**Background**

We make precision components for builders of small automation: dispensers, inspection stages, light presses. These customers build short driven axes from separate parts and lose hours aligning them. We want to sell them a ball screw linear module that is ready to bolt down, without motor or electronics.

**Goals**

- Stroke of 36 mm, at 1 mm per motor turn.
- Rated thrust of 676 N from the usual 50 W servo, which gives 0.16 N m.
- Top speed of 190 mm/s when a customer fits a faster motor.
- A dynamic load rating of 3,920 N on the carriage. The usual payload is 10 kg, with the axis level or upright.
- No harm if the carriage is driven slowly into either end at the servo's rated torque.
- Light workshop dust stays out, and the unit can be regreased in place.

**Constraints**

- Without the motor, at most 175 mm long, 45 mm wide and 33 mm high. The load face lies no more than 22 mm above the bed. Mass is at most 0.55 kg.
- Bed: four M3 screws on 60 x 18 mm. Load: four M3 threads on 20 x 18 mm.
- Motor adaptor: 20 mm pilot and four M3 threads on a 29 mm circle. The coupling takes a plain 4 mm shaft, 8 mm long. The motor overhangs the edge of the bed.
- Customers add their own limit switches and dust cover, and need threads for both.
- 12,000 units a year, over all lengths and grades of this size.
- Works cost of 95 euros or less.
- We have no thread grinder and will not buy one. Units are fitted by hand, without a setting jig.

---

**Guide, screw and frame inside 45 mm**

The servo sets the axial load. At 90% efficiency and 1 mm a turn, 676 N needs 676 x 1 / (2π x 0.9) = 120 N mm, against 160 available. The full 160 N mm gives about 905 N, so that is what the unit feels when it is driven into its end. A 10 kg load held upright is only 98 N.

The obvious layout is a base plate with two bought 7 mm guides and a nut between them. Their carriages are 17 mm wide and a small nut about 14, so 2 x 17 + 14 = 48 mm, which is already over the limit. I therefore make the frame the guide: a steel channel, 40 mm wide and 13 high, with a ball track inside each wall and one block running between them.

A separate nut in that block also loses. With the screw 13 mm above the bed, a 14 mm nut reaches up to 20 mm and leaves 2 mm of roof at the 22 mm limit. It also adds a part, a fit and an alignment that the cost aim can't spare. I cut the nut's groove in the block itself, and the load face comes out at 20 mm.

Each side has one row of 2.381 mm balls in gothic arches, which take load up, down and sideways. Two rows a side would double the tracks and turns to be made. Thirteen balls a side carry load, so 3,920 N straight down puts 3,920 / (26 x sin 45°) = 213 N on each contact. The outward push on one wall is 1,960 N, 5 mm above the floor. Over the 29 mm length of the row and a 6.6 mm wall, that bends the root to 6 x 1,960 x 5 / (29 x 6.6²) = 47 MPa.

The rail is C45, sawn from drawn channel. One broach stroke forms its inside, then the tracks are induction hardened, ground and lapped. The block is 16MnCr5, forged, machined and case hardened. Its tracks and pads are ground on a mandrel in the nut, so that they run true to it.

**Balls on a 1 mm lead**

A 1 mm lead leaves little room for a ball. With 0.8 mm balls on an 8 mm circle and a 7.7 mm crest, the groove is 0.75 mm wide and leaves a land of 0.25 mm. A 1 mm ball would leave about 0.03 mm, which is no land at all. So I take 0.8 mm balls and many of them: three circuits of one turn, 30 balls each. The deflectors unload a sixth of each turn, so about 75 balls share the thrust, or 9 N each along the axis.

Each circuit closes through a glass-filled nylon deflector, which lifts the balls 0.35 mm and carries them over the crest. A steel cover holds all three in.

Without a thread grinder, the screw starts as induction hardened bar. Its groove is cut hard and lapped, so no quench follows to bend it. The nut has to be grooved soft, hardened and lapped.

At 190 mm/s the screw turns at 11,400 rpm. With its 7.2 mm root and about 108 mm between bearings, its first bending speed is above 70,000 rpm even if both ends are taken as hinged.

**Thrust, and running out of rail**

A deep groove bearing of 5 x 13 x 4 mm carries under 0.5 kN at rest, so it can't hold the screw. I use two 30 degree angular contact bearings, 5 x 13 x 4 mm, back to back at the motor end. I estimate 1.3 kN at rest for the pair, and the supplier's sheet must confirm it. A retainer clamps their outer rings; a lock nut clamps the inner ones through a spacer. The tail runs in a 684 bearing whose outer ring floats in its bore, so heat can't jam the screw.

Rubber bumpers alone would let the grease nipple strike under 905 N. So each bumper is a sleeve round a hardened 2.5 mm pin that stands on the block's steel. The rubber gives 2 mm, then the pins land with the nipple still 1.2 mm clear. Two pins share the load: 905 / 2 over a 2.1 mm flat is 131 MPa on the aluminium end plate.

This also sets the rail's length. The retainer takes 3 mm, the block with its bumpers 56, and the travel 41, which is the stroke and 2.5 mm at each end. That makes 100 mm.

Both housings are 6061-T6. Together they hold about 33 cm³, so steel would add 170 g and break the mass limit. The bracket has walls of 10 and 12 mm, too heavy to die cast sound. Milled from solid, more than half of it would be chips. At 12,000 a year it starts as a forging. The end plate is simple enough to mill from flat bar.

Thrust pulls on the bracket above its screws. Four M2.5 screws at 0.7 N m clamp with about 1,400 N each. Round the bracket's lower edge they hold 2 x 1,400 x (2.2 + 8.6) = 30,200 N mm against 905 x 12 = 10,900.

**Dust and grease**

Each end of the block has a rubber wiper that presses 0.15 mm into floor, walls and tracks. A lip along each side covers the gap above the rail's wall, held by a brass strip. Round the turning screw I leave a 0.25 mm gap, because its groove would cut a lip. One nipple feeds both guide and nut through channels in the moulded acetal end cap. The unit has no cables; switches and their wiring are the customer's.

**Fitting by hand, without a jig**

Fixed dowel holes would force the screw to wherever the housings happen to be drilled. The 2 mm dowels therefore fit tightly in the rail but have 0.1 mm each way in the housings.

1. Deflectors, cover and screw balls go into the block, then the end caps.
2. Each side takes 32 balls through its open track. A wire shuts them in, and side seal and strip follow, then the end seals.
3. The screw is wound in and the rail slid over the block.
4. The bracket goes on with its bearings, screws finger tight, then spacer and lock nut. A blade in the shaft's tail holds it while the nut is tightened.
5. The block is wound to the motor end, where the screw centres the bracket, and the screws are tightened through holes in the flange. The tail bearing and end plate follow in the same way.

The bed screws are reached from above, with the block moved to one end and then the other.

**Check against the brief**

- Stroke 36 mm, 1 mm a turn: met, with 41 mm between bumpers.
- 676 N from the servo: met on torque, 0.12 of 0.16 N m. The screw's life at that load is to be tested.
- 190 mm/s: to be tested. It needs an 11,400 rpm motor; at full thrust, 50 W gives only 50 x 0.9 / 676, about 67 mm/s.
- 3,920 N dynamic rating: to be tested. I estimate 6.9 kN at rest.
- 10 kg payload: met. With its centre 100 mm off the tracks, the end balls see 9,800 x 14.6 / 2,150 / sin 45° = 94 N, against the 213 N above. The screw doesn't lock itself, so an upright axis needs a motor with a brake.
- Slow overrun: to be tested. The lock nut's clamp, about 1,000 N, is only just above 905 N. What 0.9 N m on the nut really gives must be measured before release, and the torque raised if it falls short. A crash at full speed, or a servo's peak torque, can overload the nut, so limit switches are needed.
- Dust: to be tested. The screw's groove stays open under its gap seal.
- Regreasing in place: met, with the block at the motor end. That leaves 44 mm between nipple and end plate, so the nozzle must be short or angled.
- Size: met, 159 x 40 x 29.5 mm against 175 x 45 x 33, load face at 20 mm against 22. The housings stand above that face, so a load plate that passes over them needs a riser.
- Mass: met, about 0.48 kg against 0.55.
- Bed, load and motor interfaces: met, with M3 holes on 60 x 18 mm, M3 threads on 20 x 18, a 20 mm pilot with four M3 on a 29 mm circle, and a 4 mm shaft end 8 mm long. Switch and cover threads: met, M2.5 in both housings, with M2 in the block for a switch flag.
- No jig: met, as the screw centres both housings.
- No thread grinder: none is used, but it isn't yet shown that the nut can do without. Whether lapping removes all that the quench moves in the nut must be gauged on first pieces.
- 95 euros and 12,000 a year: not costed, and capacity not shown. Both need the times for lapping and hand fitting worked out. The nut in the block, the channel as frame, the forged blanks and the moulded caps and deflectors serve both.

design.py (build123d, millimetres) builds the pieces and their assembly, and ends with product, the parts list, where each made piece names the folder of its shop programs. Its other words: bodies: what moves as one, the first standing still; joins: how the copies of a body hold; joints: a tree, each at 0 in the pose drawn; flexible: thin and springy; stops: copies that meet at the end of a range; couples: gears, screws, belts and cables; order: each copy with the way it comes from, and how far; show: about six seconds of the product at work; stands: false if it is held, hung or bolted down; mounted: what a wall, door or bench holds; carries: the load of its use; yearly: how many are made in a year; spec: the ratings, loads, sizes and flows of such a product; lead: screwed in along its way; tools: tool points with their payload. Part 1 of 2:

FILE: design.py
import math

from build123d import *

# Ball screw stage, size 40, lead 1. x runs along the rail from its motor end; the base is z = 0.

AXIS_Z = 13  # height of the screw
LEAD_IN, THREAD_LEAD_IN = 0.3, 0.2  # chamfers at bores, pilots and shaft ends, and at tapped holes
PITCH = {2: 0.4, 2.5: 0.45, 3: 0.5}  # coarse threads
CLEAR = {2: 2.2, 2.5: 2.9, 3: 3.4}  # their clearance holes
UNDER_TAP = 2.5  # pitches of drilled hole under a blind thread
DRAFT = 0.6  # degrees, on mouldings
LIP_PRESS, SEAL_PRESS = 0.25, 0.15  # rubber is drawn so far into what it presses: the side lips; the wipers and the smaller fits
PLASTIC_PRESS = 0.06  # a moulding is so much larger than the seat that it is pressed into

# Ratings: 1 mm a turn, so 0.12 N m gives the thrust at 90% and 11,400 rpm give 190 mm/s
STROKE, THRUST, GUIDE_LOAD = 36, 676, 3920  # mm, and the dynamic ratings of screw and guide in N
MOTOR_TORQUE = 160  # N mm, of the 50 W servo that the user fits

# Rail
RAIL_L, RAIL_W, RAIL_H = 100, 40, 13
RAIL_UPPER_W, RAIL_BAND_H, RAIL_STEP_R = 39, 5.5, 0.5  # the band below the step is the reference edge
RAIL_BEVEL, RAIL_FOOT_BEVEL, RAIL_END_BEVEL = 2, 0.5, 0.4
CHANNEL_W, FLOOR_Z, CHANNEL_R = 26.8, 4.5, 1
GUTTER_W, GUTTER_Z = 9, 3.4
SOLE_RELIEF_W, SOLE_RELIEF_H = 9, 0.3
BASE_HOLES, BASE_CBORE_D, BASE_CBORE_H, BASE_CBORE_R = (60, 18), 6.5, 3, 0.5  # for ISO 4762 M3
END_SCREW_Y, END_SCREW_ZS = 16.9, (3.2, 9.6)  # M2.5 in both end faces
END_SCREW_DEPTH = 6.5
DOWEL_D, DOWEL_L, DOWEL_Y, DOWEL_Z, DOWEL_IN = 2, 8, 11.5, 2.6, 5  # m6 in H7, shut in between two blind holes
DOWEL_SLIP_D, DOWEL_SLIP_DEPTH = 2.2, 3.5  # the dowels carry and clock the housings, and leave them 0.1 each way to centre on the screw

# Guide: one row of 3/32 inch balls a side, in gothic arch tracks of 58 HRC and more; it bears 6.9 kN at rest
# The tracks of rail and block are ground after hardening, and lapped
GUIDE_BALL_D, TRACK_Y, TRACK_Z = 2.381, 13.2, 9.5
ARCH, CONTACT, BALL_PLAY = 0.54, 45, 0.003  # flank radius over ball diameter, contact angle, play at a flank that graded balls take up
TRACK_MOUTH_D = 3  # lead-in at the ends of tracks and return holes
ROOT_D, ROOT_Y = 1, 12.3  # a groove in the root of the block's tracks, where the wheel runs out and grease lies
TURN_R, BALLWAY_D = 2.25, 2.6  # half turn in the end caps, and the return hole
ROW_BALLS, TURN_BALLS, TURN_STEP = 13, 3, 64.5  # in each straight, in each half turn, degrees between these
ROW_PITCH = 2.43
WIRE_D, WIRE_Y, WIRE_HOOK_Y, WIRE_BEND_R, WIRE_HOOK = 0.4, 14.65, 8, 0.6, 1
WIRE_SLOT_W, WIRE_SLOT_Y, WIRE_HOLE_D, WIRE_HOLE_DEPTH = 0.8, 15, 1, 1.5

# Ball screw 8 x 1, right-handed; 8 is the circle of the balls' centres
SCREW_PCD, SCREW_OD, LEAD, SCREW_BALL_D = 8, 7.7, 1, 0.8
THREAD_FROM = 4  # a plain collar lies before it
SHOULDER_X, TAIL_SHOULDER_X, TAIL_BEVEL = -0.6, 101.5, 1
JOURNAL_D, JOURNAL_FROM, TAIL_JOURNAL_D = 5, -12, 4
NUT_THREAD_PITCH, NUT_THREAD_FROM, NUT_RELIEF_D, NUT_RELIEF_W = 0.5, -18.5, 4.3, 1  # M5 x 0.5
STUB_D, STUB_END = 4, -26.5  # h7, for a clamp coupling
CLIP_GROOVE_D, CLIP_GROOVE_W, CLIP_T, TAIL_END = 3.2, 0.65, 0.6, 108  # DIN 6799, 3.2
CLIP_OD, CLIP_MOUTH = 7, 2.7  # the clip turns inside the tail bearing's outer ring
TAIL_SLOT_W, TAIL_SLOT_DEPTH = 0.8, 1.2  # an ISO 2380 blade 0.8 x 4 holds the shaft by its tail while the lock nut is tightened
NUT_BORE_D, NUT_L, NUT_MOUTH_D = 8.3, 14, 9.2
CIRCUITS, CIRCUIT_PITCH, CIRCUIT_BALLS = 3, 4, 30  # one turn each
CROSS_ANGLE, CROSS_LIFT, CROSS_W, CROSS_FLARE = 60, 0.35, 0.96, 0.02  # the deflector's channel over the crest, and how much it widens a degree toward its mouths
DEFLECTOR_BORE_D = 7.9  # its lips run 0.1 clear of the crest, reach under the balls' centres and lift them over it
DEFLECTOR, DEFLECTOR_R = (3, 5), 1.1  # its slot in the block
DEFLECTOR_HEAD, DEFLECTOR_HEAD_H, DEFLECTOR_SEAT, DEFLECTOR_NIP = (3.6, 7.4), 0.9, (13, 8.4), 0.04  # the heads stand so far out of their seat, and the cover holds them down
COVER, COVER_T, COVER_R, COVER_PLAY, COVER_Z, COVER_SCREW_X = (23, 8), 0.8, 2, 0.4, 6.1, 9  # the deflectors' cover, sunk into the block so that its M2 screws run in the gutter

# Bearings: a pair of miniature ball screw support bearings, 5 x 13 x 4, at the motor end, and a 684, 4 x 9 x 4, at the tail
BEARING_OD, BEARING_W, INNER_RING_OD, OUTER_RING_ID = 13, 4, 7.6, 9.6
INNER_SHOULDER_D = 8.4  # both rings have a high shoulder on the side that takes the thrust
TAIL_BEARING_OD, TAIL_INNER_RING_OD, TAIL_OUTER_RING_ID = 9, 5.6, 7.4
RACE_D, RACE_BALL_D, RACE_BALLS, RING_BEVEL = 9, 2, 9, 0.15
ABUTMENT_D = 10.6  # clears the cage and bears on the outer ring only

# Motor bracket
HOUSING_W, HOUSING_Z0, HOUSING_TOP, HOUSING_BEVEL, EDGE_BREAK = 39.6, 0.5, 27, 0.5, 0.2
BRACKET_L, BRACKET_TOP, FLANGE_T, WALL_T = 49, 29.5, 12, 10
WINDOW_TOP, WINDOW_R, TROUGH_W, TROUGH_TOP = 21.3, 3.2, 23, 10.2
HATCH_W, HATCH_END, HATCH_R = 28, -12.5, 3.2
PILOT_D = 20  # H8, for the motor's adaptor plate
MOTOR_PCD, MOTOR_HOLE_ANGLE, MOTOR_HOLE_DEPTH = 29, 30, 6  # four M3 for the adaptor plate
KEY_HOLE_D = 3.4  # the key reaches the rail screws through these
SWITCH_HOLE_Z, SWITCH_HOLE_DEPTH = 13.3, 4  # M2.5 for the switch rail
COVER_HOLE_DEPTH, BRACKET_COVER_Y, PLATE_COVER_Y = 4, 15, 7.5  # M2.5 for the optional top cover

# End plate
PLATE_T, PLATE_EDGE_T, PLATE_BOSS_W, PLATE_SWITCH_X = 10, 5.5, 25, 2.5
PLATE_MOUTH_D = 10  # the chamfered opening in its inner face
PLATE_BORE_D, PLATE_BORE_DEPTH = TAIL_BEARING_OD + 0.02, 8.6  # the outer ring floats

# Bearing retainer, spacer and lock nut
RETAINER_D, RETAINER_FLATS, RETAINER_T, UPPER_SCREW = 23, 15.5, 2.7, (7.5, 5)  # the upper screws' y, and their z from the axis
LOWER_SCREW = (8.9, -2.1)  # button heads, beside the places where bumpers and stop pins land
RETAINER_GAP, RETAINER_SCREW_DEPTH = 0.3, 6  # the gap lets it bear on the outer ring whatever the pair's width
RETAINER_SPIGOT_D, RETAINER_SPIGOT_BEVEL = 12.95, 0.1
RETAINER_BORE_D = 8.2  # a gap seal round the screw's collar
SPACER_OD, SPACER_ID = 10.2, 5.02  # a gap seal in the bracket's wall
SPACER_NOSE_D, SPACER_NOSE_L = 7.5, 0.4  # bears on the inner ring only
LOCK_NUT_D, LOCK_NUT_W, LOCK_NUT_X, LOCK_NUT_BEVEL = 16, 5, -18, 0.4
SET_SCREW_ANGLE, SET_SCREW_SINK_D = 140, 4  # degrees from +y toward +z; its hole is countersunk
SET_SCREW_L, SET_SCREW_KEY, SET_SCREW_SOCKET, TIP_D, TIP_OUT, TIP_IN = 5, 1.5, 1.8, 1.4, 0.7, 0.8  # M3 with a brass tip
PIN_HOLE_D, PIN_HOLE_PCD = 2, 11  # for a pin spanner

# Block
BLOCK_X, BLOCK_L, BLOCK_TOP, BLOCK_BEVEL = 72, 32, 20, 0.3
BLOCK_W, BLOCK_Z0 = 26, 5
LAND_W, LAND_Z = 9, 19.6  # between the pads
RECESS_L, RECESS_Z = 10.5, 19
RECESS_Y, RECESS_R = 4, 2.2
TABLE_HOLES, TABLE_HOLE_DEPTH = (20, 18), 4.5  # four M3 for the load
FLAG_HOLE_Y, FLAG_HOLE_DEPTH = 9, 3  # M2 for the switch flag
CAP_SCREW_Y, CAP_SCREW_Z, CAP_SCREW_DEPTH = 10, 13.4, 3  # M2
SPIGOT_Y, SPIGOT_Z, SPIGOT_L, SPIGOT_HOLE_D, SPIGOT_HOLE_DEPTH = 9.7, 18, 1.6, 1.6, 2

# End cap and turn guide
CAP_T, CAP_TOP, CAP_R = 5.5, 19.6, 0.6
CAP_BORE_D = 8.6
SCOOP_D, SCOOP_FROM = 2.1, 1.6  # lifts the balls out of the rail's track
SPOOL_R, SPOOL_H, SPOOL_PLAY = 1.6, 3.9, 0.06
NOTCH_Y, NOTCH_Z, NOTCH_DEPTH = 12, (14.6, 18.2), 1
PORT_Y, PORT_Z, PORT_D = 5.9, 17, 2.5  # M3 grease port
PORT_BOSS_D, PORT_BOSS_H = 4.6, 1.3  # gives its thread two diameters of length
GALLERY_D, GALLERY_W, GALLERY_DEPTH = 10.4, 1.2, 0.6  # leads grease to nut and guide
CORE_D, CORE_DEPTH = 1.8, 3.8  # pins that core out the thick places

# Stop pins: ISO 8734, pressed into the caps. They stand on the block's steel and take an overrun when the bumpers have given 2 mm; the nipple is then still 1.2 clear
STOP_PIN_D, STOP_PIN_L, STOP_PIN_Y, STOP_PIN_Z = 2.5, 10, 5.7, 7.3
STOP_PIN_CORE_D, STOP_PIN_HOLE_D = 2.2, 2.47  # their holes as moulded and as reamed

# End seal
SEAL_T = 1.5  # its edges stand upright, flush with the cap's
TOE_Y, TOE_Z, TOE_H, TOE_TOP = 14.5, 13.2, 0.4, 14.2  # a small toe on each side wipes the top of the rail's wall
WIPER_T, TRACK_WIPER_D, GUTTER_WIPER_GAP = 0.5, 2.3, 0.4  # the lip that wipes the channel, and what backs it
SEAL_BORE_D, TONGUE_GAP = 8.2, 0.1  # gap seals round the screw and in the retainers' slots, whose edges would cut a lip
PORT_NOTCH_D, HEAD_RECESS_D = 4.8, 4.4
BUMPER_D, BUMPER_BORE_D, BUMPER_L, BUMPER_R, BUMPER_DRAFT = 4.4, 2.6, 5, 0.3, 1  # sleeves round the stop pins
CARRIER_T, CARRIER_W, CARRIER_Z, CARRIER_GAP, CARRIER_NOTCH_W = 0.5, 24.6, (5.9, 15.9), 9.6, 3.8
RIVET_D, RIVET_HEAD_D, RIVET_HEAD_H = 1, 1.6, 0.6  # the rubber runs through the carrier and forms a head behind it
RIVETS = {(2, 7.2): CORE_DEPTH, (6.3, 12): CORE_DEPTH, (10.4, 7.2): 1.5}  # their places on each side, and the depth of the cap's core that takes each head

# Side seal and its strip
STRIP_T, STRIP_Y, STRIP_Z, STRIP_BEND_R = 0.5, 13.8, (15, 16.5), 0.4
STRIP_EYE_D, SEAT_PLAY = 4.8, 0.2  # the eye lies under the cap screw, in a seat of the cap
COLLAR_D, COLLAR_H = 3.2, 0.4  # the eye snaps over this collar in its seat
LIP_Y, LIP_LAND, LIP_TIP_H, LIP_HEEL_Z, LIP_TOP = 17.5, 1, 0.9, 13.6, 17

# Bought fasteners and fittings
SOCKET_HEAD = {2: (3.8, 2, 1.5), 2.5: (4.5, 2.5, 2)}  # ISO 4762: head diameter, head height, key
BUTTON_HEAD, PAN_HEAD = (4.7, 1.4, 1.5), (4, 1.6)  # ISO 7380 M2.5: head diameter, head height, key; ISO 7045 M2
FLAT_WASHER, SPRING_WASHER = (5, 0.5), (4.8, 0.6)  # captive on the rail screws: diameter, thickness
KNURL_TEETH, KNURL_W = 28, 0.2  # round their heads
BRACKET_SCREW_L, PLATE_SCREW_L, RETAINER_SCREW_L, CAP_SCREW_L, COVER_SCREW_L = 16, 12, 8, 8, 3
FITTING_THREAD, NIPPLE_AF, NIPPLE_H, FUNNEL_D = 6, 4, 2, 3.2  # grease plug and nipple, M3

# Worked out
WASHERS_T = FLAT_WASHER[1] + SPRING_WASHER[1]
WINDOW_X = (FLANGE_T - BRACKET_L, -WALL_T)
SEAT_END = SHOULDER_X - 2 * BEARING_W
RETURN_Y = TRACK_Y - 2 * TURN_R
TURN_Y = TRACK_Y - TURN_R
CAP_END = BLOCK_L / 2 + CAP_T
PORT_L = CAP_T + PORT_BOSS_H
LIP_Z = RAIL_H - LIP_PRESS
DEFLECTOR_Z = COVER_Z + DEFLECTOR_HEAD_H - DEFLECTOR_NIP  # floor of the heads' seat
REACH = CAP_END + SEAL_T + BUMPER_L  # from the block's middle to a bumper's tip
RETAINER_FACE = RETAINER_GAP + RETAINER_T
TRAVEL = (RETAINER_FACE + REACH - BLOCK_X, RAIL_L - REACH - BLOCK_X)  # bumper to bumper: the stroke and its overtravel
CIRCUIT_XS = [(k - (CIRCUITS - 1) / 2) * CIRCUIT_PITCH for k in range(CIRCUITS)]
END_SCREWS = [(side * END_SCREW_Y, z) for side in (-1, 1) for z in END_SCREW_ZS]
DOWELS = [(side * DOWEL_Y, DOWEL_Z) for side in (-1, 1)]
RETAINER_HOLES = [(side * y, z) for y, z in (UPPER_SCREW, LOWER_SCREW) for side in (-1, 1)]
STOP_PINS = [(side * STOP_PIN_Y, STOP_PIN_Z) for side in (-1, 1)]
ROW_XS = [(k - (ROW_BALLS - 1) / 2) * ROW_PITCH for k in range(ROW_BALLS)]
MOTOR_HOLES = [(a * MOTOR_PCD / 2 * math.cos(math.radians(MOTOR_HOLE_ANGLE)), AXIS_Z + b * MOTOR_PCD / 2 * math.sin(math.radians(MOTOR_HOLE_ANGLE))) for a in (-1, 1) for b in (-1, 1)]
UP = (Align.CENTER, Align.CENTER, Align.MIN)
DOWN = (Align.CENTER, Align.CENTER, Align.MAX)


def mouth(at, out):
    """The place of a hole or screw at a point of a face that looks along out."""
    return Plane(origin=at, z_dir=out).location


def mirrored(half):
    """A closed outline from its right half."""
    return [*half, *[(-y, z) for y, z in reversed(half)]]


def radial(degrees):
    """A direction across the screw, from +y toward +z."""
    return Vector(0, math.cos(math.radians(degrees)), math.sin(math.radians(degrees)))


def turned(outline, axis=Axis.X):
    """A solid of revolution about x, from points (x, diameter); about z with axis=Axis.Z."""
    with BuildPart() as solid:
        with BuildSketch(Plane.XY if axis == Axis.X else Plane.ZX):
            Polygon(*[(x, d / 2) for x, d in outline], align=None)
        revolve(axis=axis)
    return solid.part


def bore(d, depth):
    """A chamfered hole that goes down from z = 0."""
    return turned([(0, 0), (0, d + 2 * LEAD_IN), (-LEAD_IN, d), (-depth, d), (-depth, 0)], Axis.Z)


def countersink(d):
    """A 90 degree cone that goes down from z = 0."""
    return turned([(0, 0), (0, d), (-d / 2, 0)], Axis.Z)


def tapped(d, depth):
    """A blind tapped hole that goes down from z = 0, with the drilled length under its thread."""
    core, floor = d - PITCH[d], depth + UNDER_TAP * PITCH[d]
    return turned([(0, 0), (0, d + 2 * THREAD_LEAD_IN), (-THREAD_LEAD_IN, d), (-depth, d), (-depth, core), (-floor, core), (-floor, 0)], Axis.Z)


def arch(ball_d):
    """Flank radius of a gothic arch, and how far a flank's centre lies from the ball's, across and back."""
    radius = ARCH * ball_d
    off = radius - ball_d / 2 - BALL_PLAY
    return radius, off * math.sin(math.radians(CONTACT)), off * math.cos(math.radians(CONTACT))


def gothic(ball_d):
    """The section of a ball groove round a ball at the origin; its point lies toward +x."""
    radius, across, back = arch(ball_d)
    point, open_to = math.sqrt(radius**2 - across**2) - back, radius - across
    flank = [(point, 0), (radius * math.cos(math.radians(CONTACT)) - back, radius * math.sin(math.radians(CONTACT)) - across), (-back, open_to)]
    with BuildSketch() as section:
        with BuildLine():
            ThreePointArc(*flank)
            ThreePointArc(*[(x, -y) for x, y in flank])
            Line((-back, open_to), (-back, -open_to))
        make_face()
    return section.sketch


def tracks(start, length, way):
    """Both guide tracks, pointing outward (way 1, the rail's) or inward (way -1, the block's)."""
    with BuildPart() as pair:
        for side in (-1, 1):
            extrude(Plane((start, side * TRACK_Y, TRACK_Z), x_dir=(0, side * way, 0), z_dir=(1, 0, 0)) * gothic(GUIDE_BALL_D), amount=length, dir=(1, 0, 0))
    return pair.part


def groove_turn(way):
    """One turn of the ball groove about x, starting on top at x = 0: the nut's (way 1) or the screw's (way -1)."""
    with BuildPart() as turn:
        path = Helix(LEAD, LEAD, SCREW_PCD / 2, mode=Mode.PRIVATE)
        sweep(Plane((SCREW_PCD / 2, 0, 0), x_dir=(way, 0, 0), z_dir=(0, 1, 0)) * gothic(SCREW_BALL_D), path, is_frenet=True)
    return Plane((0, 0, 0), x_dir=(0, 0, 1), z_dir=(1, 0, 0)) * turn.part


def circuit(degrees):
    """A ball's centre in one circuit, about the screw's axis. The angle counts from below; within half of CROSS_ANGLE the ball crosses the crest back to the turn before."""
    a = (degrees + 180) % 360 - 180
    t = min(max(a / CROSS_ANGLE + 0.5, 0), 1)
    x = LEAD * (a / 360 + math.cos(math.pi * t) / 2)
    return Vector(x, 0, 0) + radial(a - 90) * (SCREW_PCD / 2 + CROSS_LIFT * math.sin(math.pi * t))


def circuit_balls():
    """The centres of one circuit's balls, evenly spaced along it."""
    fine = [circuit(k / 10) for k in range(3601)]
    run = [0]
    for a, b in zip(fine, fine[1:]):
        run.append(run[-1] + (b - a).length)
    return [next(p for p, s in zip(fine, run) if s >= run[-1] * k / CIRCUIT_BALLS) for k in range(CIRCUIT_BALLS)]


def half_turn(end):
    """Points round a half turn of the far guide circuit: from track to return hole at the tail (end 1), and back at the motor end (end -1). Every other one is a ball's centre."""
    angles = [90, *[(TURN_BALLS - 1 - k) * TURN_STEP / 2 for k in range(2 * TURN_BALLS - 1)], -90]
    return [Vector(end * BLOCK_L / 2, TURN_Y, TRACK_Z) + Vector(end * TURN_R, 0, 0).rotate(Axis.Z, angle) for angle in angles]


def feed_ways():
    """For each ball of the far guide circuit, the innermost first, the corners of its way in through the open track."""
    first, second = half_turn(1), half_turn(-1)
    tracked = [[Vector(x, y, TRACK_Z) for y in (RAIL_W / 2, TRACK_Y)] for x in ROW_XS]
    hidden = [first[:k] for k in range(2, len(first), 2)]
    hidden += [first + [Vector(x, RETURN_Y, TRACK_Z)] for x in reversed(ROW_XS)]
    hidden += [first + second[:k] for k in range(2, len(second), 2)]
    return [tracked[-1] + way for way in reversed(hidden)] + tracked


def make_rail():
    """Frame and guide in one: a channel with a ball track in each wall."""
    half = [(SOLE_RELIEF_W / 2, SOLE_RELIEF_H), (SOLE_RELIEF_W / 2, 0), (RAIL_W / 2 - RAIL_FOOT_BEVEL, 0), (RAIL_W / 2, RAIL_FOOT_BEVEL),
            (RAIL_W / 2, RAIL_BAND_H), (RAIL_W / 2, RAIL_H), (CHANNEL_W / 2 + LEAD_IN, RAIL_H), (CHANNEL_W / 2, RAIL_H - LEAD_IN),
            (CHANNEL_W / 2, FLOOR_Z), (GUTTER_W / 2, FLOOR_Z), (GUTTER_W / 2, GUTTER_Z)]
    with BuildPart() as rail:
        with BuildSketch(Plane.YZ) as section:
            Polygon(*mirrored(half), align=None)
            with Locations(*[(side * (RAIL_UPPER_W + RAIL_H) / 2, RAIL_BAND_H + RAIL_H / 2) for side in (-1, 1)]):
                RectangleRounded(RAIL_H, RAIL_H, RAIL_STEP_R, mode=Mode.SUBTRACT)
            chamfer([v for v in section.vertices() if abs(v.Y - RAIL_H) < 0.01 and abs(v.X) > RAIL_UPPER_W / 2 - 0.01], RAIL_BEVEL)
            fillet([v for v in section.vertices() if abs(v.Y - FLOOR_Z) < 0.01 and abs(v.X) > GUTTER_W or abs(v.Y - GUTTER_Z) < 0.01], CHANNEL_R)
            with Locations((0, TRACK_Z)):
                Rectangle(2 * WIRE_SLOT_Y, WIRE_SLOT_W, mode=Mode.SUBTRACT)  # room for the ball retainers
        extrude(amount=RAIL_L)
        with BuildSketch(Plane.XZ) as side_view:
            Rectangle(RAIL_L, RAIL_H + 1, align=Align.MIN)
            chamfer(side_view.vertices().group_by(Axis.Y)[0], RAIL_END_BEVEL)
        extrude(amount=RAIL_W, both=True, mode=Mode.INTERSECT)
        add(tracks(0, RAIL_L, 1), mode=Mode.SUBTRACT)
        with Locations((RAIL_L / 2, 0, FLOOR_Z)):
            with GridLocations(*BASE_HOLES, 2, 2):
                Cylinder(CLEAR[3] / 2, FLOOR_Z, align=DOWN, mode=Mode.SUBTRACT)
                Cylinder(BASE_CBORE_D / 2, BASE_CBORE_H, align=DOWN, mode=Mode.SUBTRACT)
                Cone(BASE_CBORE_D / 2, BASE_CBORE_D / 2 + 2 * LEAD_IN, 2 * LEAD_IN, mode=Mode.SUBTRACT)  # the wipers ride over this chamfer
        fillet([e for e in rail.edges().filter_by(GeomType.CIRCLE) if abs(e.radius - BASE_CBORE_D / 2) < 0.01 and e.center().Z < FLOOR_Z - 1], BASE_CBORE_R)
        for x, out in ((0, -1), (RAIL_L, 1)):
            with Locations(*[mouth((x, y, z), (out, 0, 0)) for y, z in END_SCREWS]):
                add(tapped(2.5, END_SCREW_DEPTH), mode=Mode.SUBTRACT)
            with Locations(*[mouth((x, y, z), (out, 0, 0)) for y, z in DOWELS]):
                add(bore(DOWEL_D, DOWEL_IN), mode=Mode.SUBTRACT)
            with Locations(*[mouth((x, side * TRACK_Y, TRACK_Z), (out, 0, 0)) for side in (-1, 1)]):
                add(countersink(TRACK_MOUTH_D), mode=Mode.SUBTRACT)
    return rail.part


def bracket_outline():
    """The bracket seen from the side: (x, z). The step takes an optional cover."""
    with BuildSketch() as side:
        Polygon((-BRACKET_L, HOUSING_Z0), (0, HOUSING_Z0), (0, HOUSING_TOP), (-WALL_T, HOUSING_TOP), (-WALL_T, BRACKET_TOP), (-BRACKET_L, BRACKET_TOP), align=None)
        chamfer([v for v in side.vertices() if (round(v.X), round(v.Y, 1)) != (-WALL_T, HOUSING_TOP)], HOUSING_BEVEL)
    return side.sketch


def make_motor_bracket():
    """Holds the fixed bearings, houses the coupling and takes the motor's adaptor plate."""
    x0, x1 = WINDOW_X
    with BuildPart() as bracket:
        extrude(Plane.XZ * bracket_outline(), amount=HOUSING_W / 2, both=True)
        with BuildSketch(Plane.XZ) as window:  # right through, above the trough
            with Locations((x0, TROUGH_TOP)):
                Rectangle(x1 - x0, WINDOW_TOP - TROUGH_TOP, align=Align.MIN)
            fillet(window.vertices().group_by(Axis.Y)[-1], WINDOW_R)
        extrude(amount=HOUSING_W / 2, both=True, mode=Mode.SUBTRACT)
        with Locations(*[((x0 + x1) / 2, side * (TROUGH_W + HOUSING_W) / 2, 0) for side in (-1, 1)]):  # room for the rail screws
            Box(x1 - x0, HOUSING_W, TROUGH_TOP, align=UP, mode=Mode.SUBTRACT)
        chamfer([edge for face in bracket.faces().filter_by(Axis.Y) if abs(face.center().Y) > TROUGH_W / 2 + 1 for edge in face.edges()], EDGE_BREAK)
        with BuildSketch(Plane.XY.offset(BRACKET_TOP)):  # hatch over the coupling
            with Locations(((x0 + HATCH_END) / 2, 0)):
                RectangleRounded(HATCH_END - x0, HATCH_W, HATCH_R)
        extrude(amount=WINDOW_TOP - WINDOW_R - BRACKET_TOP, mode=Mode.SUBTRACT)
        chamfer(bracket.faces().sort_by(Axis.Z)[-1].inner_wires()[0].edges(), EDGE_BREAK)
        with Locations(mouth((-BRACKET_L, 0, AXIS_Z), (-1, 0, 0))):  # the pilot runs on as the trough
            add(bore(PILOT_D, BRACKET_L - WALL_T), mode=Mode.SUBTRACT)
        with Locations(mouth((0, 0, AXIS_Z), (1, 0, 0))):
            add(bore(BEARING_OD, -SEAT_END), mode=Mode.SUBTRACT)
            Cylinder(ABUTMENT_D / 2, WALL_T, align=DOWN, mode=Mode.SUBTRACT)
        with Locations(*[mouth((0, y, AXIS_Z + z), (1, 0, 0)) for y, z in RETAINER_HOLES]):
            add(tapped(2.5, RETAINER_SCREW_DEPTH), mode=Mode.SUBTRACT)
        with Locations(*[mouth((0, y, z), (1, 0, 0)) for y, z in END_SCREWS]):
            Cylinder(CLEAR[2.5] / 2, WALL_T, align=DOWN, mode=Mode.SUBTRACT)
        with Locations(*[mouth((0, y, z), (1, 0, 0)) for y, z in DOWELS]):
            add(bore(DOWEL_SLIP_D, DOWEL_SLIP_DEPTH), mode=Mode.SUBTRACT)
        with Locations(*[mouth((-BRACKET_L, y, z), (-1, 0, 0)) for y, z in END_SCREWS]):
            Cylinder(KEY_HOLE_D / 2, FLANGE_T, align=DOWN, mode=Mode.SUBTRACT)
        with Locations(*[mouth((-BRACKET_L, y, z), (-1, 0, 0)) for y, z in MOTOR_HOLES]):
            add(tapped(3, MOTOR_HOLE_DEPTH), mode=Mode.SUBTRACT)
        for side in (-1, 1):
            with Locations(mouth((-WALL_T / 2, side * HOUSING_W / 2, SWITCH_HOLE_Z), (0, side, 0))):
                add(tapped(2.5, SWITCH_HOLE_DEPTH), mode=Mode.SUBTRACT)
            with Locations((-WALL_T / 2, side * BRACKET_COVER_Y, HOUSING_TOP)):
                add(tapped(2.5, COVER_HOLE_DEPTH), mode=Mode.SUBTRACT)
    return bracket.part


def plate_outline():
    """The end plate seen along the rail: (y, z)."""
    with BuildSketch() as face:
        with Locations((0, HOUSING_Z0)):
            Rectangle(HOUSING_W, HOUSING_TOP - HOUSING_Z0, align=(Align.CENTER, Align.MIN))
        chamfer(face.vertices(), HOUSING_BEVEL)
    return face.sketch


def make_end_plate():
    """Holds the floating bearing, and stops the block."""
    with BuildPart() as plate:
        extrude(Plane.YZ * plate_outline(), amount=PLATE_T)
        chamfer(plate.faces().sort_by(Axis.X)[0].edges(), EDGE_BREAK)
        with Locations(*[(PLATE_EDGE_T + PLATE_T / 2, side * (PLATE_BOSS_W + HOUSING_W) / 2, 0) for side in (-1, 1)]):
            Box(PLATE_T, HOUSING_W, HOUSING_TOP, align=UP, mode=Mode.SUBTRACT)
        with Locations(mouth((0, 0, AXIS_Z), (-1, 0, 0))):
            Cylinder(PLATE_BORE_D / 2, PLATE_BORE_DEPTH, align=DOWN, mode=Mode.SUBTRACT)
            add(countersink(PLATE_MOUTH_D), mode=Mode.SUBTRACT)
        with Locations(*[mouth((0, y, z), (-1, 0, 0)) for y, z in END_SCREWS]):
            Cylinder(CLEAR[2.5] / 2, PLATE_EDGE_T, align=DOWN, mode=Mode.SUBTRACT)
        with Locations(*[mouth((0, y, z), (-1, 0, 0)) for y, z in DOWELS]):
            add(bore(DOWEL_SLIP_D, DOWEL_SLIP_DEPTH), mode=Mode.SUBTRACT)
        for side in (-1, 1):
            with Locations(mouth((PLATE_SWITCH_X, side * HOUSING_W / 2, SWITCH_HOLE_Z), (0, side, 0))):
                add(tapped(2.5, SWITCH_HOLE_DEPTH), mode=Mode.SUBTRACT)
            with Locations((PLATE_T / 2, side * PLATE_COVER_Y, HOUSING_TOP)):
                add(tapped(2.5, COVER_HOLE_DEPTH), mode=Mode.SUBTRACT)
    return plate.part


def make_bearing_retainer():
    """Its spigot clamps the outer rings of the fixed pair, and its face stops the block."""
    c, b = LEAD_IN, RETAINER_SPIGOT_BEVEL
    with BuildPart() as retainer:
        add(turned([(SHOULDER_X, ABUTMENT_D), (SHOULDER_X, RETAINER_SPIGOT_D - 2 * b), (SHOULDER_X + b, RETAINER_SPIGOT_D), (RETAINER_GAP, RETAINER_SPIGOT_D),
                    (RETAINER_GAP, RETAINER_D), (RETAINER_FACE - c, RETAINER_D), (RETAINER_FACE, RETAINER_D - 2 * c), (RETAINER_FACE, RETAINER_BORE_D),
                    (RETAINER_GAP, RETAINER_BORE_D), (RETAINER_GAP, ABUTMENT_D)]))
        Box(RETAINER_D, RETAINER_D + 1, RETAINER_FLATS, mode=Mode.INTERSECT)
        with Locations(*[mouth((RETAINER_FACE, y, z), (1, 0, 0)) for y, z in RETAINER_HOLES]):
            Cylinder(CLEAR[2.5] / 2, RETAINER_T, align=DOWN, mode=Mode.SUBTRACT)
    return retainer.part


def shaft_outline():
    """The turned shaft from its motor end to its tail: (x, diameter)."""
    c, clip = LEAD_IN, TAIL_SHOULDER_X + BEARING_W
    return [(STUB_END, STUB_D - 2 * c), (STUB_END + c, STUB_D), (NUT_THREAD_FROM, STUB_D), (NUT_THREAD_FROM + (JOURNAL_D - STUB_D) / 2, JOURNAL_D),
            (JOURNAL_FROM - NUT_RELIEF_W, JOURNAL_D), (JOURNAL_FROM - NUT_RELIEF_W, NUT_RELIEF_D), (JOURNAL_FROM, NUT_RELIEF_D), (JOURNAL_FROM + (JOURNAL_D - NUT_RELIEF_D) / 2, JOURNAL_D),
            (SHOULDER_X, JOURNAL_D), (SHOULDER_X, SCREW_OD), (TAIL_SHOULDER_X - TAIL_BEVEL, SCREW_OD), (TAIL_SHOULDER_X, SCREW_OD - 2 * TAIL_BEVEL), (TAIL_SHOULDER_X, TAIL_JOURNAL_D),
            (clip, TAIL_JOURNAL_D), (clip, CLIP_GROOVE_D), (clip + CLIP_GROOVE_W, CLIP_GROOVE_D), (clip + CLIP_GROOVE_W, TAIL_JOURNAL_D), (TAIL_END - c, TAIL_JOURNAL_D), (TAIL_END, TAIL_JOURNAL_D - 2 * c)]


def make_screw_shaft():
    with BuildPart() as shaft:
        add(turned([(STUB_END, 0), *shaft_outline(), (TAIL_END, 0)]), rotation=(45, 0, 0))
        with Locations((TAIL_END, 0, 0)):
            Box(2 * TAIL_SLOT_DEPTH, TAIL_SLOT_W, SCREW_OD, mode=Mode.SUBTRACT)
        with Locations(*[(x, 0, 0) for x in range(THREAD_FROM, math.ceil(TAIL_SHOULDER_X) + 1, LEAD)]):
            add(groove_turn(-1), mode=Mode.SUBTRACT)
    return shaft.part


def make_spacer():
    length, c = SEAT_END - LOCK_NUT_X - LOCK_NUT_W, LEAD_IN
    with BuildPart() as spacer:
        add(turned([(0, SPACER_ID), (0, SPACER_OD), (length - SPACER_NOSE_L, SPACER_OD), (length - SPACER_NOSE_L, SPACER_NOSE_D), (length, SPACER_NOSE_D),
                    (length, SPACER_ID + 2 * c), (length - c, SPACER_ID)]))
    return spacer.part


def make_lock_nut():
    c, b = LEAD_IN, LOCK_NUT_BEVEL
    with BuildPart() as nut:
        add(turned([(c, JOURNAL_D), (0, JOURNAL_D + 2 * c), (0, LOCK_NUT_D - 2 * b), (b, LOCK_NUT_D), (LOCK_NUT_W - b, LOCK_NUT_D),
                    (LOCK_NUT_W, LOCK_NUT_D - 2 * b), (LOCK_NUT_W, JOURNAL_D + 2 * c), (LOCK_NUT_W - c, JOURNAL_D)]))
        with Locations(mouth((LOCK_NUT_W / 2, 0, 0), radial(SET_SCREW_ANGLE))):
            Cylinder(3 / 2, LOCK_NUT_D, align=UP, mode=Mode.SUBTRACT)  # M3
            with Locations((0, 0, LOCK_NUT_D / 2)):
                add(countersink(SET_SCREW_SINK_D), mode=Mode.SUBTRACT)
        with Locations(*[mouth(radial(SET_SCREW_ANGLE + a) * PIN_HOLE_PCD / 2, (1, 0, 0)) for a in (-90, 90)]):
            Cylinder(PIN_HOLE_D / 2, LOCK_NUT_W, align=UP, mode=Mode.SUBTRACT)
    return nut.part


def make_block():
    """Carriage and ball nut in one."""
    with BuildPart() as block:
        with BuildSketch(Plane.YZ) as section:
            with Locations((0, BLOCK_Z0)):
                Rectangle(BLOCK_W, BLOCK_TOP - BLOCK_Z0, align=(Align.CENTER, Align.MIN))
            chamfer(section.vertices(), BLOCK_BEVEL)
            with Locations((0, LAND_Z)):
                Rectangle(LAND_W, BLOCK_TOP, align=(Align.CENTER, Align.MIN), mode=Mode.SUBTRACT)
            with Locations((-RETURN_Y, TRACK_Z), (RETURN_Y, TRACK_Z)):
                Circle(BALLWAY_D / 2, mode=Mode.SUBTRACT)
            with Locations((-ROOT_Y, TRACK_Z), (ROOT_Y, TRACK_Z)):
                Circle(ROOT_D / 2, mode=Mode.SUBTRACT)
        extrude(amount=BLOCK_L / 2, both=True)
        with BuildSketch(Plane.XZ) as side_view:
            Rectangle(BLOCK_L, BLOCK_TOP, align=(Align.CENTER, Align.MIN))
            chamfer(side_view.vertices().group_by(Axis.Y)[-1], BLOCK_BEVEL)
        extrude(amount=BLOCK_W, both=True, mode=Mode.INTERSECT)
        add(tracks(-BLOCK_L / 2, BLOCK_L, -1), mode=Mode.SUBTRACT)
        with BuildSketch(Plane.XY.offset(RECESS_Z)):
            with GridLocations(0, 2 * RECESS_Y + BLOCK_W, 1, 2):
                RectangleRounded(RECESS_L, BLOCK_W, RECESS_R)
        extrude(amount=BLOCK_TOP - RECESS_Z, mode=Mode.SUBTRACT)
        with Locations((0, 0, BLOCK_TOP)):
            with GridLocations(*TABLE_HOLES, 2, 2):
                add(tapped(3, TABLE_HOLE_DEPTH), mode=Mode.SUBTRACT)
        with Locations((0, -FLAG_HOLE_Y, RECESS_Z), (0, FLAG_HOLE_Y, RECESS_Z)):
            add(tapped(2, FLAG_HOLE_DEPTH), mode=Mode.SUBTRACT)
        for out in (-1, 1):
            x = out * BLOCK_L / 2
            with Locations(mouth((x, 0, AXIS_Z), (out, 0, 0))):
                add(bore(NUT_MOUTH_D, (BLOCK_L - NUT_L) / 2), mode=Mode.SUBTRACT)
            with Locations(*[mouth((x, side * CAP_SCREW_Y, CAP_SCREW_Z), (out, 0, 0)) for side in (-1, 1)]):
                add(tapped(2, CAP_SCREW_DEPTH), mode=Mode.SUBTRACT)
            with Locations(*[mouth((x, side * SPIGOT_Y, SPIGOT_Z), (out, 0, 0)) for side in (-1, 1)]):
                add(bore(SPIGOT_HOLE_D, SPIGOT_HOLE_DEPTH), mode=Mode.SUBTRACT)
            with Locations(*[mouth((x, side * y, TRACK_Z), (out, 0, 0)) for side in (-1, 1) for y in (RETURN_Y, TRACK_Y)]):
                add(countersink(TRACK_MOUTH_D), mode=Mode.SUBTRACT)
        with Locations((0, 0, AXIS_Z)):  # the nut
            Cylinder(NUT_BORE_D / 2, NUT_L, rotation=(45, 90, 0), mode=Mode.SUBTRACT)
        with Locations(*[(x, 0, AXIS_Z) for x in range(-NUT_L // 2 - 1, NUT_L // 2 + 1, LEAD)]):
            add(groove_turn(1), mode=Mode.SUBTRACT)
        with BuildSketch(Plane.XY.offset(BLOCK_Z0)):
            RectangleRounded(*[size + COVER_PLAY for size in COVER], COVER_R + COVER_PLAY / 2)
        extrude(amount=COVER_Z - BLOCK_Z0, mode=Mode.SUBTRACT)
        with Locations(*[mouth((out * COVER_SCREW_X, 0, COVER_Z), (0, 0, -1)) for out in (-1, 1)]):  # through, into the nut's mouths
            add(tapped(2, COVER_SCREW_L), mode=Mode.SUBTRACT)
        with BuildSketch(Plane.XY.offset(BLOCK_Z0)):
            RectangleRounded(*DEFLECTOR_SEAT, DEFLECTOR_R)
        extrude(amount=DEFLECTOR_Z - BLOCK_Z0, mode=Mode.SUBTRACT)
        with BuildSketch(Plane.XY.offset(BLOCK_Z0)):
            with GridLocations(CIRCUIT_PITCH, 0, CIRCUITS, 1):
                RectangleRounded(*DEFLECTOR, DEFLECTOR_R)
        extrude(amount=AXIS_Z - BLOCK_Z0, mode=Mode.SUBTRACT)
    return block.part


def crossover():
    """The deflector's S-shaped channel, open toward the screw, with a funnel at each mouth."""
    sections = []
    for a in range(-45, 46, 5):
        along, width = circuit(a + 0.5) - circuit(a - 0.5), CROSS_W + CROSS_FLARE * max(abs(a) - CROSS_ANGLE / 2, 0)
        with BuildSketch(Plane(circuit(a), x_dir=Vector(0, 0, 1).cross(along), z_dir=along)) as section:
            Rectangle(width, CROSS_W, align=(Align.CENTER, Align.MIN))
            Circle(width / 2)
        sections.append(section.sketch.face())
    with BuildPart() as channel:
        loft(sections)
    return channel.part


def make_deflector():
    """Pressed into its slot, which puts its channel in line with the nut's groove; the draft is its lead-in."""
    seat = DEFLECTOR_Z - AXIS_Z
    with BuildPart() as deflector:
        with BuildSketch(Plane.XY.offset(seat)):
            RectangleRounded(*DEFLECTOR_HEAD, DEFLECTOR_R)
        extrude(amount=-DEFLECTOR_HEAD_H)
        with BuildSketch(Plane.XY.offset(seat)):
            RectangleRounded(*[size + PLASTIC_PRESS for size in DEFLECTOR], DEFLECTOR_R + PLASTIC_PRESS / 2)
        extrude(amount=-seat - 1, taper=DRAFT)
        Cylinder(DEFLECTOR_BORE_D / 2, 2 * DEFLECTOR[0], rotation=(0, 90, 0), mode=Mode.SUBTRACT)
        add(crossover(), mode=Mode.SUBTRACT)
    return deflector.part


def cover_outline():
    """The deflector cover seen from below."""
    with BuildSketch() as flat:
        RectangleRounded(*COVER, COVER_R)
        with GridLocations(2 * COVER_SCREW_X, 0, 2, 1):
            Circle(CLEAR[2] / 2, mode=Mode.SUBTRACT)
    return flat.sketch


def make_deflector_cover():
    """Holds the deflectors in against the balls' push."""
    with BuildPart() as cover:
        extrude(cover_outline(), amount=COVER_T)
    return cover.part


def cap_body():
    """The end cap without what is sunk into its outer face. Its inner face is x = 0."""
    spigot_d = SPIGOT_HOLE_D + PLASTIC_PRESS
    with BuildPart() as cap:
        with BuildSketch(Plane.YZ.offset(CAP_T)):
            with Locations((0, BLOCK_Z0)):
                RectangleRounded(BLOCK_W, CAP_TOP - BLOCK_Z0, CAP_R, align=(Align.CENTER, Align.MIN))
        extrude(amount=-CAP_T, taper=DRAFT)
        with Locations(mouth((CAP_T, PORT_Y, PORT_Z), (1, 0, 0))):
            Cylinder(PORT_BOSS_D / 2, PORT_BOSS_H, align=UP)
        for side in (-1, 1):
            with BuildSketch(Plane.YZ.offset(CAP_T)):
                with Locations((side * TRACK_Y, TRACK_Z)):
                    Circle(SCOOP_D / 2)
            extrude(amount=SCOOP_FROM - CAP_T, taper=DRAFT)
            with BuildSketch(Plane.YZ):  # the half turn
                with Locations((side * TURN_Y, TRACK_Z)):
                    Rectangle(TURN_R, BALLWAY_D, align=(Align.MIN, Align.CENTER))
                with Locations((side * TURN_Y + TURN_R, TRACK_Z)):
                    Circle(BALLWAY_D / 2)
            revolve(axis=Axis((0, side * TURN_Y, 0), (0, 0, 1)), mode=Mode.SUBTRACT)
            with Locations((0, side * TURN_Y, TRACK_Z)):  # the seat of its inner guide
                Box(2 * (SPOOL_R + SPOOL_PLAY), 2 * SPOOL_R - PLASTIC_PRESS, SPOOL_H - PLASTIC_PRESS, mode=Mode.SUBTRACT)
            with Locations(mouth((0, side * SPIGOT_Y, SPIGOT_Z), (-1, 0, 0))):
                add(turned([(0, 0), (0, spigot_d), (SPIGOT_L - LEAD_IN, spigot_d), (SPIGOT_L, spigot_d - 2 * LEAD_IN), (SPIGOT_L, 0)], Axis.Z))
        with BuildSketch(Plane.YZ):  # grease gallery
            with Locations((0, AXIS_Z)):
                Circle(GALLERY_D / 2)
            for y, z in ((PORT_Y, PORT_Z), (RETURN_Y, TRACK_Z), (-RETURN_Y, TRACK_Z)):
                SlotCenterPoint((y / 2, (z + AXIS_Z) / 2), (y, z), GALLERY_W)
        extrude(amount=GALLERY_DEPTH, mode=Mode.SUBTRACT)
    return cap.part


def cap_hollows():
    """What is sunk into the end cap from its outer face."""
    with BuildPart() as hollows:
        with BuildSketch(Plane.YZ.offset(CAP_T)):
            with Locations((0, AXIS_Z)):
                Circle(CAP_BORE_D / 2)
        extrude(amount=-CAP_T, taper=DRAFT)
        with Locations(mouth((PORT_L, PORT_Y, PORT_Z), (1, 0, 0))):
            Cylinder(PORT_D / 2, PORT_L, align=DOWN)
        with Locations(*[mouth((CAP_T, y, z), (1, 0, 0)) for y, z in STOP_PINS]):
            Cylinder(STOP_PIN_CORE_D / 2, CAP_T, align=DOWN)
        with Locations(*[mouth((CAP_T, y, z), (1, 0, 0)) for y, z in [*mirrored([(SPIGOT_Y, SPIGOT_Z)]), (-PORT_Y, PORT_Z)]]):
            Cylinder(CORE_D / 2, CORE_DEPTH, align=DOWN)
        for side in (-1, 1):
            for (y, z), depth in RIVETS.items():
                with Locations(mouth((CAP_T, side * y, z), (1, 0, 0))):
                    Cylinder(CORE_D / 2, depth, align=DOWN)
            with BuildSketch(Plane.YZ.offset(CAP_T)):  # seats of the strip's eye and the wire's leg
                with Locations((side * CAP_SCREW_Y, CAP_SCREW_Z)):
                    Circle((STRIP_EYE_D + SEAT_PLAY) / 2)
                with Locations((side * (CAP_SCREW_Y + STRIP_EYE_D / 2), (CAP_SCREW_Z + STRIP_Z[1] - STRIP_EYE_D / 2) / 2)):
                    Rectangle(STRIP_EYE_D + SEAT_PLAY, STRIP_Z[1] - CAP_SCREW_Z + STRIP_EYE_D / 2 + SEAT_PLAY)
                with Locations((side * (WIRE_HOOK_Y + WIRE_Y) / 2, TRACK_Z)):
                    SlotCenterToCenter(WIRE_Y - WIRE_HOOK_Y, WIRE_D + SEAT_PLAY / 2)
            extrude(amount=-STRIP_T)
            with Locations(mouth((CAP_T - STRIP_T, side * CAP_SCREW_Y, CAP_SCREW_Z), (1, 0, 0))):
                Cylinder(COLLAR_D / 2, COLLAR_H, align=UP, mode=Mode.SUBTRACT)
            with Locations(mouth((CAP_T, side * CAP_SCREW_Y, CAP_SCREW_Z), (1, 0, 0))):
                Cylinder(CLEAR[2] / 2, CAP_T, align=DOWN)
            with Locations(mouth((CAP_T, side * WIRE_HOOK_Y, TRACK_Z), (1, 0, 0))):
                Cylinder(WIRE_HOLE_D / 2, WIRE_HOLE_DEPTH, align=DOWN)
            with Locations((CAP_T - NOTCH_DEPTH / 2, side * (NOTCH_Y + 1), sum(NOTCH_Z) / 2)):
                Box(NOTCH_DEPTH, 2, NOTCH_Z[1] - NOTCH_Z[0])
    return hollows.part


def make_end_cap():
    with BuildPart() as cap:
        add(cap_body())
        add(cap_hollows(), mode=Mode.SUBTRACT)
        with Locations(mouth((PORT_L, PORT_Y, PORT_Z), (1, 0, 0))):
            Cylinder(3 / 2, PORT_L, align=DOWN, mode=Mode.SUBTRACT)  # M3
        with Locations(*[mouth((CAP_T, y, z), (1, 0, 0)) for y, z in STOP_PINS]):
            add(bore(STOP_PIN_HOLE_D, CAP_T), mode=Mode.SUBTRACT)
    return cap.part


def make_turn_guide():
    """Half a spool: the inner wall of the balls' half turn. Its square ends are pressed into the cap."""
    with BuildPart() as guide:
        with BuildSketch(Plane.XZ):
            Rectangle(SPOOL_R, SPOOL_H, align=(Align.MIN, Align.CENTER))
            with Locations((TURN_R, 0)):
                Circle(BALLWAY_D / 2, mode=Mode.SUBTRACT)
        revolve(axis=Axis.Z)
        with BuildSketch(Plane.XY.offset(BALLWAY_D / 2), Plane.YX.offset(BALLWAY_D / 2)) as ends:
            Rectangle(2 * SPOOL_R, 2 * SPOOL_R)
            chamfer(ends.vertices(), LEAD_IN)
        extrude(amount=(SPOOL_H - BALLWAY_D) / 2)
        split(bisect_by=Plane.YZ)
    return guide.part


def carrier_outline():
    """The steel carrier in an end seal: (y, z)."""
    with BuildSketch() as flat:
        with Locations((0, CARRIER_Z[0])):
            Rectangle(CARRIER_W, CARRIER_Z[1] - CARRIER_Z[0], align=(Align.CENTER, Align.MIN))
        with Locations((0, AXIS_Z)):
            Circle(CARRIER_GAP / 2, mode=Mode.SUBTRACT)
            Polygon(*mirrored([(CARRIER_GAP / 2 - 0.2, -0.5), (CAP_SCREW_Y - 0.5, CARRIER_Z[1] - AXIS_Z + 0.5)]), align=None, mode=Mode.SUBTRACT)
        with Locations(*[(y, z - CARRIER_NOTCH_W / 2) for y, z in STOP_PINS]):
            SlotCenterToCenter(CARRIER_NOTCH_W, CARRIER_NOTCH_W, rotation=90, mode=Mode.SUBTRACT)
        fillet([v for v in flat.vertices() if abs(v.Y - STOP_PIN_Z) > 0.01], CAP_R)
        with Locations((-CAP_SCREW_Y, CAP_SCREW_Z), (CAP_SCREW_Y, CAP_SCREW_Z)):
            Circle(CLEAR[2] / 2, mode=Mode.SUBTRACT)
        with Locations(*mirrored(RIVETS)):
            Circle(RIVET_D / 2, mode=Mode.SUBTRACT)
    return flat.sketch


def make_seal_carrier():
    with BuildPart() as carrier:
        extrude(Plane.YZ * carrier_outline(), amount=CARRIER_T)
    return carrier.part


def wiper_outline():
    """The lip that sweeps floor, gutter, walls and tracks: (y, z)."""
    p, low = SEAL_PRESS, (Align.CENTER, Align.MIN)
    with BuildSketch() as lip:
        for width, z in ((CHANNEL_W, FLOOR_Z), (GUTTER_W, GUTTER_Z)):
            with Locations((0, z - p)):
                RectangleRounded(width + 2 * p, TOE_TOP - z, CHANNEL_R + p, align=low)
        with Locations((0, RAIL_H - p)):
            Rectangle(2 * TOE_Y, TOE_Z + TOE_H - RAIL_H + p, align=low)
        with Locations((-TRACK_Y, TRACK_Z), (TRACK_Y, TRACK_Z)):
            Circle(GUIDE_BALL_D / 2 + p)
    return lip.sketch

def seal_body():
    """The end seal with its carrier's room still filled. Its inner face is x = 0."""
    half = [(BLOCK_W / 2, BLOCK_Z0), (BLOCK_W / 2, TOE_Z), (TOE_Y, TOE_Z), (TOE_Y, TOE_Z + TOE_H), (BLOCK_W / 2, TOE_TOP), (BLOCK_W / 2, CAP_TOP)]
    with BuildPart() as seal:
        with BuildSketch(Plane.YZ) as face:
            Polygon(*mirrored(half), align=None)
            with Locations((PORT_Y, PORT_Z + PORT_NOTCH_D / 2)):
                SlotCenterToCenter(PORT_NOTCH_D, PORT_NOTCH_D, rotation=90, mode=Mode.SUBTRACT)
            fillet([v for v in face.vertices() if abs(v.Y - CAP_TOP) < 0.01 or abs(v.Y - BLOCK_Z0) < 0.01], CAP_R)
            with Locations((-TRACK_Y, TRACK_Z), (TRACK_Y, TRACK_Z)):
                Circle(TRACK_WIPER_D / 2)
            with Locations((0, GUTTER_Z + GUTTER_WIPER_GAP)):
                RectangleRounded(GUTTER_W - 2 * GUTTER_WIPER_GAP, FLOOR_Z, CHANNEL_R - GUTTER_WIPER_GAP, align=(Align.CENTER, Align.MIN))
            with Locations((0, TRACK_Z)):  # tongues that close the retainers' slots
                Rectangle(2 * (WIRE_SLOT_Y - TONGUE_GAP), WIRE_SLOT_W - 2 * TONGUE_GAP)
        extrude(amount=SEAL_T)
        extrude(Plane.YZ * wiper_outline(), amount=WIPER_T)
        with Locations(mouth((0, 0, AXIS_Z), (1, 0, 0))):
            Cylinder(SEAL_BORE_D / 2, SEAL_T, align=UP, mode=Mode.SUBTRACT)
        with Locations(*[mouth((0, y, z), (-1, 0, 0)) for y, z in mirrored(RIVETS)]):
            Cylinder(RIVET_HEAD_D / 2, RIVET_HEAD_H, align=UP)
        with Locations(*[mouth((CARRIER_T, side * CAP_SCREW_Y, CAP_SCREW_Z), (1, 0, 0)) for side in (-1, 1)]):
            Cylinder(CLEAR[2] / 2, CARRIER_T, align=DOWN, mode=Mode.SUBTRACT)
            Cylinder(HEAD_RECESS_D / 2, SEAL_T, align=UP, mode=Mode.SUBTRACT)  # the screws bear on the carrier
        with BuildSketch(Plane.YZ.offset(SEAL_T)):
            with Locations(*STOP_PINS):
                Circle(BUMPER_D / 2)
        extrude(amount=BUMPER_L, taper=BUMPER_DRAFT)
        fillet(seal.edges().group_by(Axis.X)[-1], BUMPER_R)
        with Locations(*[mouth((0, y, z), (1, 0, 0)) for y, z in STOP_PINS]):
            Cylinder(BUMPER_BORE_D / 2, SEAL_T + BUMPER_L, align=UP, mode=Mode.SUBTRACT)
    return seal.part


def make_end_seal():
    with BuildPart() as seal:
        add(seal_body())
        add(make_seal_carrier(), mode=Mode.SUBTRACT)
    return seal.part


def lip_outline():
    """The side seal's section: (y, z). The strip lies in its groove and presses it to the block."""
    back, groove, face = BLOCK_W / 2, STRIP_Y + SEAL_PRESS, STRIP_Y + STRIP_T
    return [(back, LIP_HEEL_Z), (LIP_Y - LIP_LAND, LIP_Z), (LIP_Y, LIP_Z), (LIP_Y, LIP_Z + LIP_TIP_H), (face, STRIP_Z[0]), (groove, STRIP_Z[0]),
            (groove, STRIP_Z[1]), (face, STRIP_Z[1]), (STRIP_Y, LIP_TOP), (back, LIP_TOP)]


def make_side_seal():
    """Runs from one end seal to the other."""
    with BuildPart() as seal:
        with BuildSketch(Plane.YZ):
            Polygon(*lip_outline(), align=None)
        extrude(amount=CAP_END, both=True)
        with Locations(*[(out * CAP_END, STRIP_Y, STRIP_Z[0] - SEAT_PLAY / 2) for out in (-1, 1)]):  # notches for the strip's ears
            Box(2 * STRIP_T + SEAT_PLAY, LIP_Y, LIP_TOP, align=UP, mode=Mode.SUBTRACT)
    return seal.part


def strip_ear():
    """One of the strip's ears, from the end of its bend inward: (y, z)."""
    root, r = STRIP_Y - STRIP_BEND_R, STRIP_EYE_D / 2
    with BuildSketch() as ear:
        Polygon((CAP_SCREW_Y, CAP_SCREW_Z), (CAP_SCREW_Y + r, CAP_SCREW_Z), (CAP_SCREW_Y + r, STRIP_Z[0]), (root, STRIP_Z[0]), (root, STRIP_Z[1]), (CAP_SCREW_Y, STRIP_Z[1]), align=None)
        with Locations((CAP_SCREW_Y, CAP_SCREW_Z)):
            Circle(r)
            Circle(COLLAR_D / 2 + SEAT_PLAY / 4, mode=Mode.SUBTRACT)
    return ear.sketch


def make_seal_strip():
    root = STRIP_Y - STRIP_BEND_R
    with BuildPart() as strip:
        with BuildSketch(Plane.XY.offset(STRIP_Z[0])):
            RectangleRounded(2 * CAP_END, 2 * (STRIP_Y + STRIP_T), STRIP_BEND_R + STRIP_T)
            RectangleRounded(2 * (CAP_END - STRIP_T), 2 * STRIP_Y, STRIP_BEND_R, mode=Mode.SUBTRACT)
            with Locations((0, root)):
                Rectangle(3 * CAP_END, STRIP_Y, align=(Align.CENTER, Align.MIN), mode=Mode.INTERSECT)
        extrude(amount=STRIP_Z[1] - STRIP_Z[0])
        for x in (-CAP_END, CAP_END - STRIP_T):
            extrude(Plane.YZ.offset(x) * strip_ear(), amount=STRIP_T, dir=(1, 0, 0))
    return strip.part


def wire_points():
    """The corners of a ball retainer's centre line: (x, y)."""
    leg = CAP_END - STRIP_T / 2
    half = [(leg, WIRE_Y), (leg, WIRE_HOOK_Y), (leg - WIRE_HOOK, WIRE_HOOK_Y)]
    return [*[(-x, y) for x, y in reversed(half)], *half]


def make_ball_retainer():
    """Keeps a row of balls in the block while it is off the rail; its hooks snap into the end caps."""
    with BuildPart() as wire:
        with BuildLine():
            FilletPolyline(*wire_points(), radius=WIRE_BEND_R)
        with BuildSketch(Plane(origin=wire_points()[0], z_dir=(1, 0, 0))):
            Circle(WIRE_D / 2)
        sweep()
    return wire.part


def make_ball(d):
    with BuildPart() as ball:
        Sphere(d / 2)
    return ball.part


def ring_outline(inside, outside):
    c = RING_BEVEL
    return [(0, inside + 2 * c), (c, inside), (BEARING_W - c, inside), (BEARING_W, inside + 2 * c), (BEARING_W, outside - 2 * c), (BEARING_W - c, outside), (c, outside), (0, outside - 2 * c)]


def make_fixed_inner_ring():
    """Its high shoulder lies opposite the outer ring's."""
    low, high = ring_outline(JOURNAL_D, INNER_RING_OD), ring_outline(JOURNAL_D, INNER_SHOULDER_D)
    with BuildPart() as ring:
        add(turned([*high[:6], (BEARING_W / 2, INNER_SHOULDER_D), (BEARING_W / 2, INNER_RING_OD), *low[6:]], Axis.Z))
        with Locations((0, 0, BEARING_W / 2)):
            Torus(RACE_D / 2, RACE_BALL_D / 2 + 0.03, mode=Mode.SUBTRACT)
    return ring.part


def make_fixed_outer_ring():
    """With its balls and cage. The thick shoulder, the bearing's back, is at z = 0."""
    with BuildPart() as ring:
        add(turned(ring_outline(OUTER_RING_ID, BEARING_OD), Axis.Z))
        with Locations((0, 0, BEARING_W / 2)):
            Torus(RACE_D / 2, RACE_BALL_D / 2 - 0.05, mode=Mode.SUBTRACT)
            Cylinder((RACE_D + RACE_BALL_D) / 2 - 0.15, BEARING_W, align=UP, mode=Mode.SUBTRACT)
            add(turned([(-0.3, RACE_D - 0.6), (-0.3, RACE_D + 0.6), (0.3, RACE_D + 0.6), (0.3, RACE_D - 0.6)], Axis.Z))
            with PolarLocations(RACE_D / 2, RACE_BALLS, start_angle=20):
                Sphere(RACE_BALL_D / 2, rotation=(0, 0, 90))
    return ring.part


def make_tail_inner_ring():
    with BuildPart() as ring:
        add(turned(ring_outline(TAIL_JOURNAL_D, TAIL_INNER_RING_OD), Axis.Z))
    return ring.part


def make_tail_outer_ring():
    """With its balls and shields, which lie a little under the faces."""
    inside, outside = TAIL_INNER_RING_OD + 0.2, TAIL_OUTER_RING_ID + 0.2
    with BuildPart() as ring:
        add(turned(ring_outline(TAIL_OUTER_RING_ID, TAIL_BEARING_OD), Axis.Z))
        add(turned([(0.3, inside), (0.3, outside), (BEARING_W - 0.3, outside), (BEARING_W - 0.3, inside)], Axis.Z))
    return ring.part


def make_circlip():
    with BuildPart() as clip:
        with BuildSketch():
            Circle(CLIP_OD / 2)
            Circle(CLIP_GROOVE_D / 2, mode=Mode.SUBTRACT)
            Rectangle(CLIP_OD, CLIP_MOUTH, align=(Align.MAX, Align.CENTER), mode=Mode.SUBTRACT)
        extrude(amount=CLIP_T)
    return clip.part


def make_socket_screw(d, length):
    head_d, head_h, key = SOCKET_HEAD[d]
    with BuildPart() as screw:
        add(turned([(-length, 0), (-length, 0.76 * d), (0.12 * d - length, d), (0, d), (0, head_d), (0.9 * head_h, head_d), (head_h, head_d - 0.2 * head_h), (head_h, 0)], Axis.Z))
        with BuildSketch(Plane.XY.offset(head_h)):
            RegularPolygon(key / 2, 6, major_radius=False)
        extrude(amount=-0.55 * d, mode=Mode.SUBTRACT)
    return screw.part


def make_button_screw():
    (head_d, head_h, key), d, length = BUTTON_HEAD, 2.5, RETAINER_SCREW_L
    with BuildPart() as screw:
        with BuildSketch(Plane.XZ):
            with BuildLine():
                rim, crown = (head_d / 2, 0.15 * head_h), (0.2 * head_d, head_h)
                Polyline(crown, (0, head_h), (0, -length), (0.38 * d, -length), (d / 2, 0.12 * d - length), (d / 2, 0), (head_d / 2, 0), rim)
                RadiusArc(crown, rim, head_d / 2)
            make_face()
        revolve(axis=Axis.Z)
        with BuildSketch(Plane.XY.offset(head_h)):
            RegularPolygon(key / 2, 6, major_radius=False)
        extrude(amount=-0.6 * head_h, mode=Mode.SUBTRACT)
    return screw.part


def make_pan_screw():
    (head_d, head_h), d, length = PAN_HEAD, 2, COVER_SCREW_L
    with BuildPart() as screw:
        add(turned([(-length, 0), (-length, 0.76 * d), (0.12 * d - length, d), (0, d), (0, head_d), (head_h, head_d), (head_h, 0)], Axis.Z))
        fillet(screw.edges().sort_by(Axis.Z)[-1], head_h / 2)
        with BuildSketch(Plane.XY.offset(head_h)):
            Rectangle(d, d / 4)
            Rectangle(d / 4, d)
        extrude(amount=-0.6 * head_h, mode=Mode.SUBTRACT)
    return screw.part
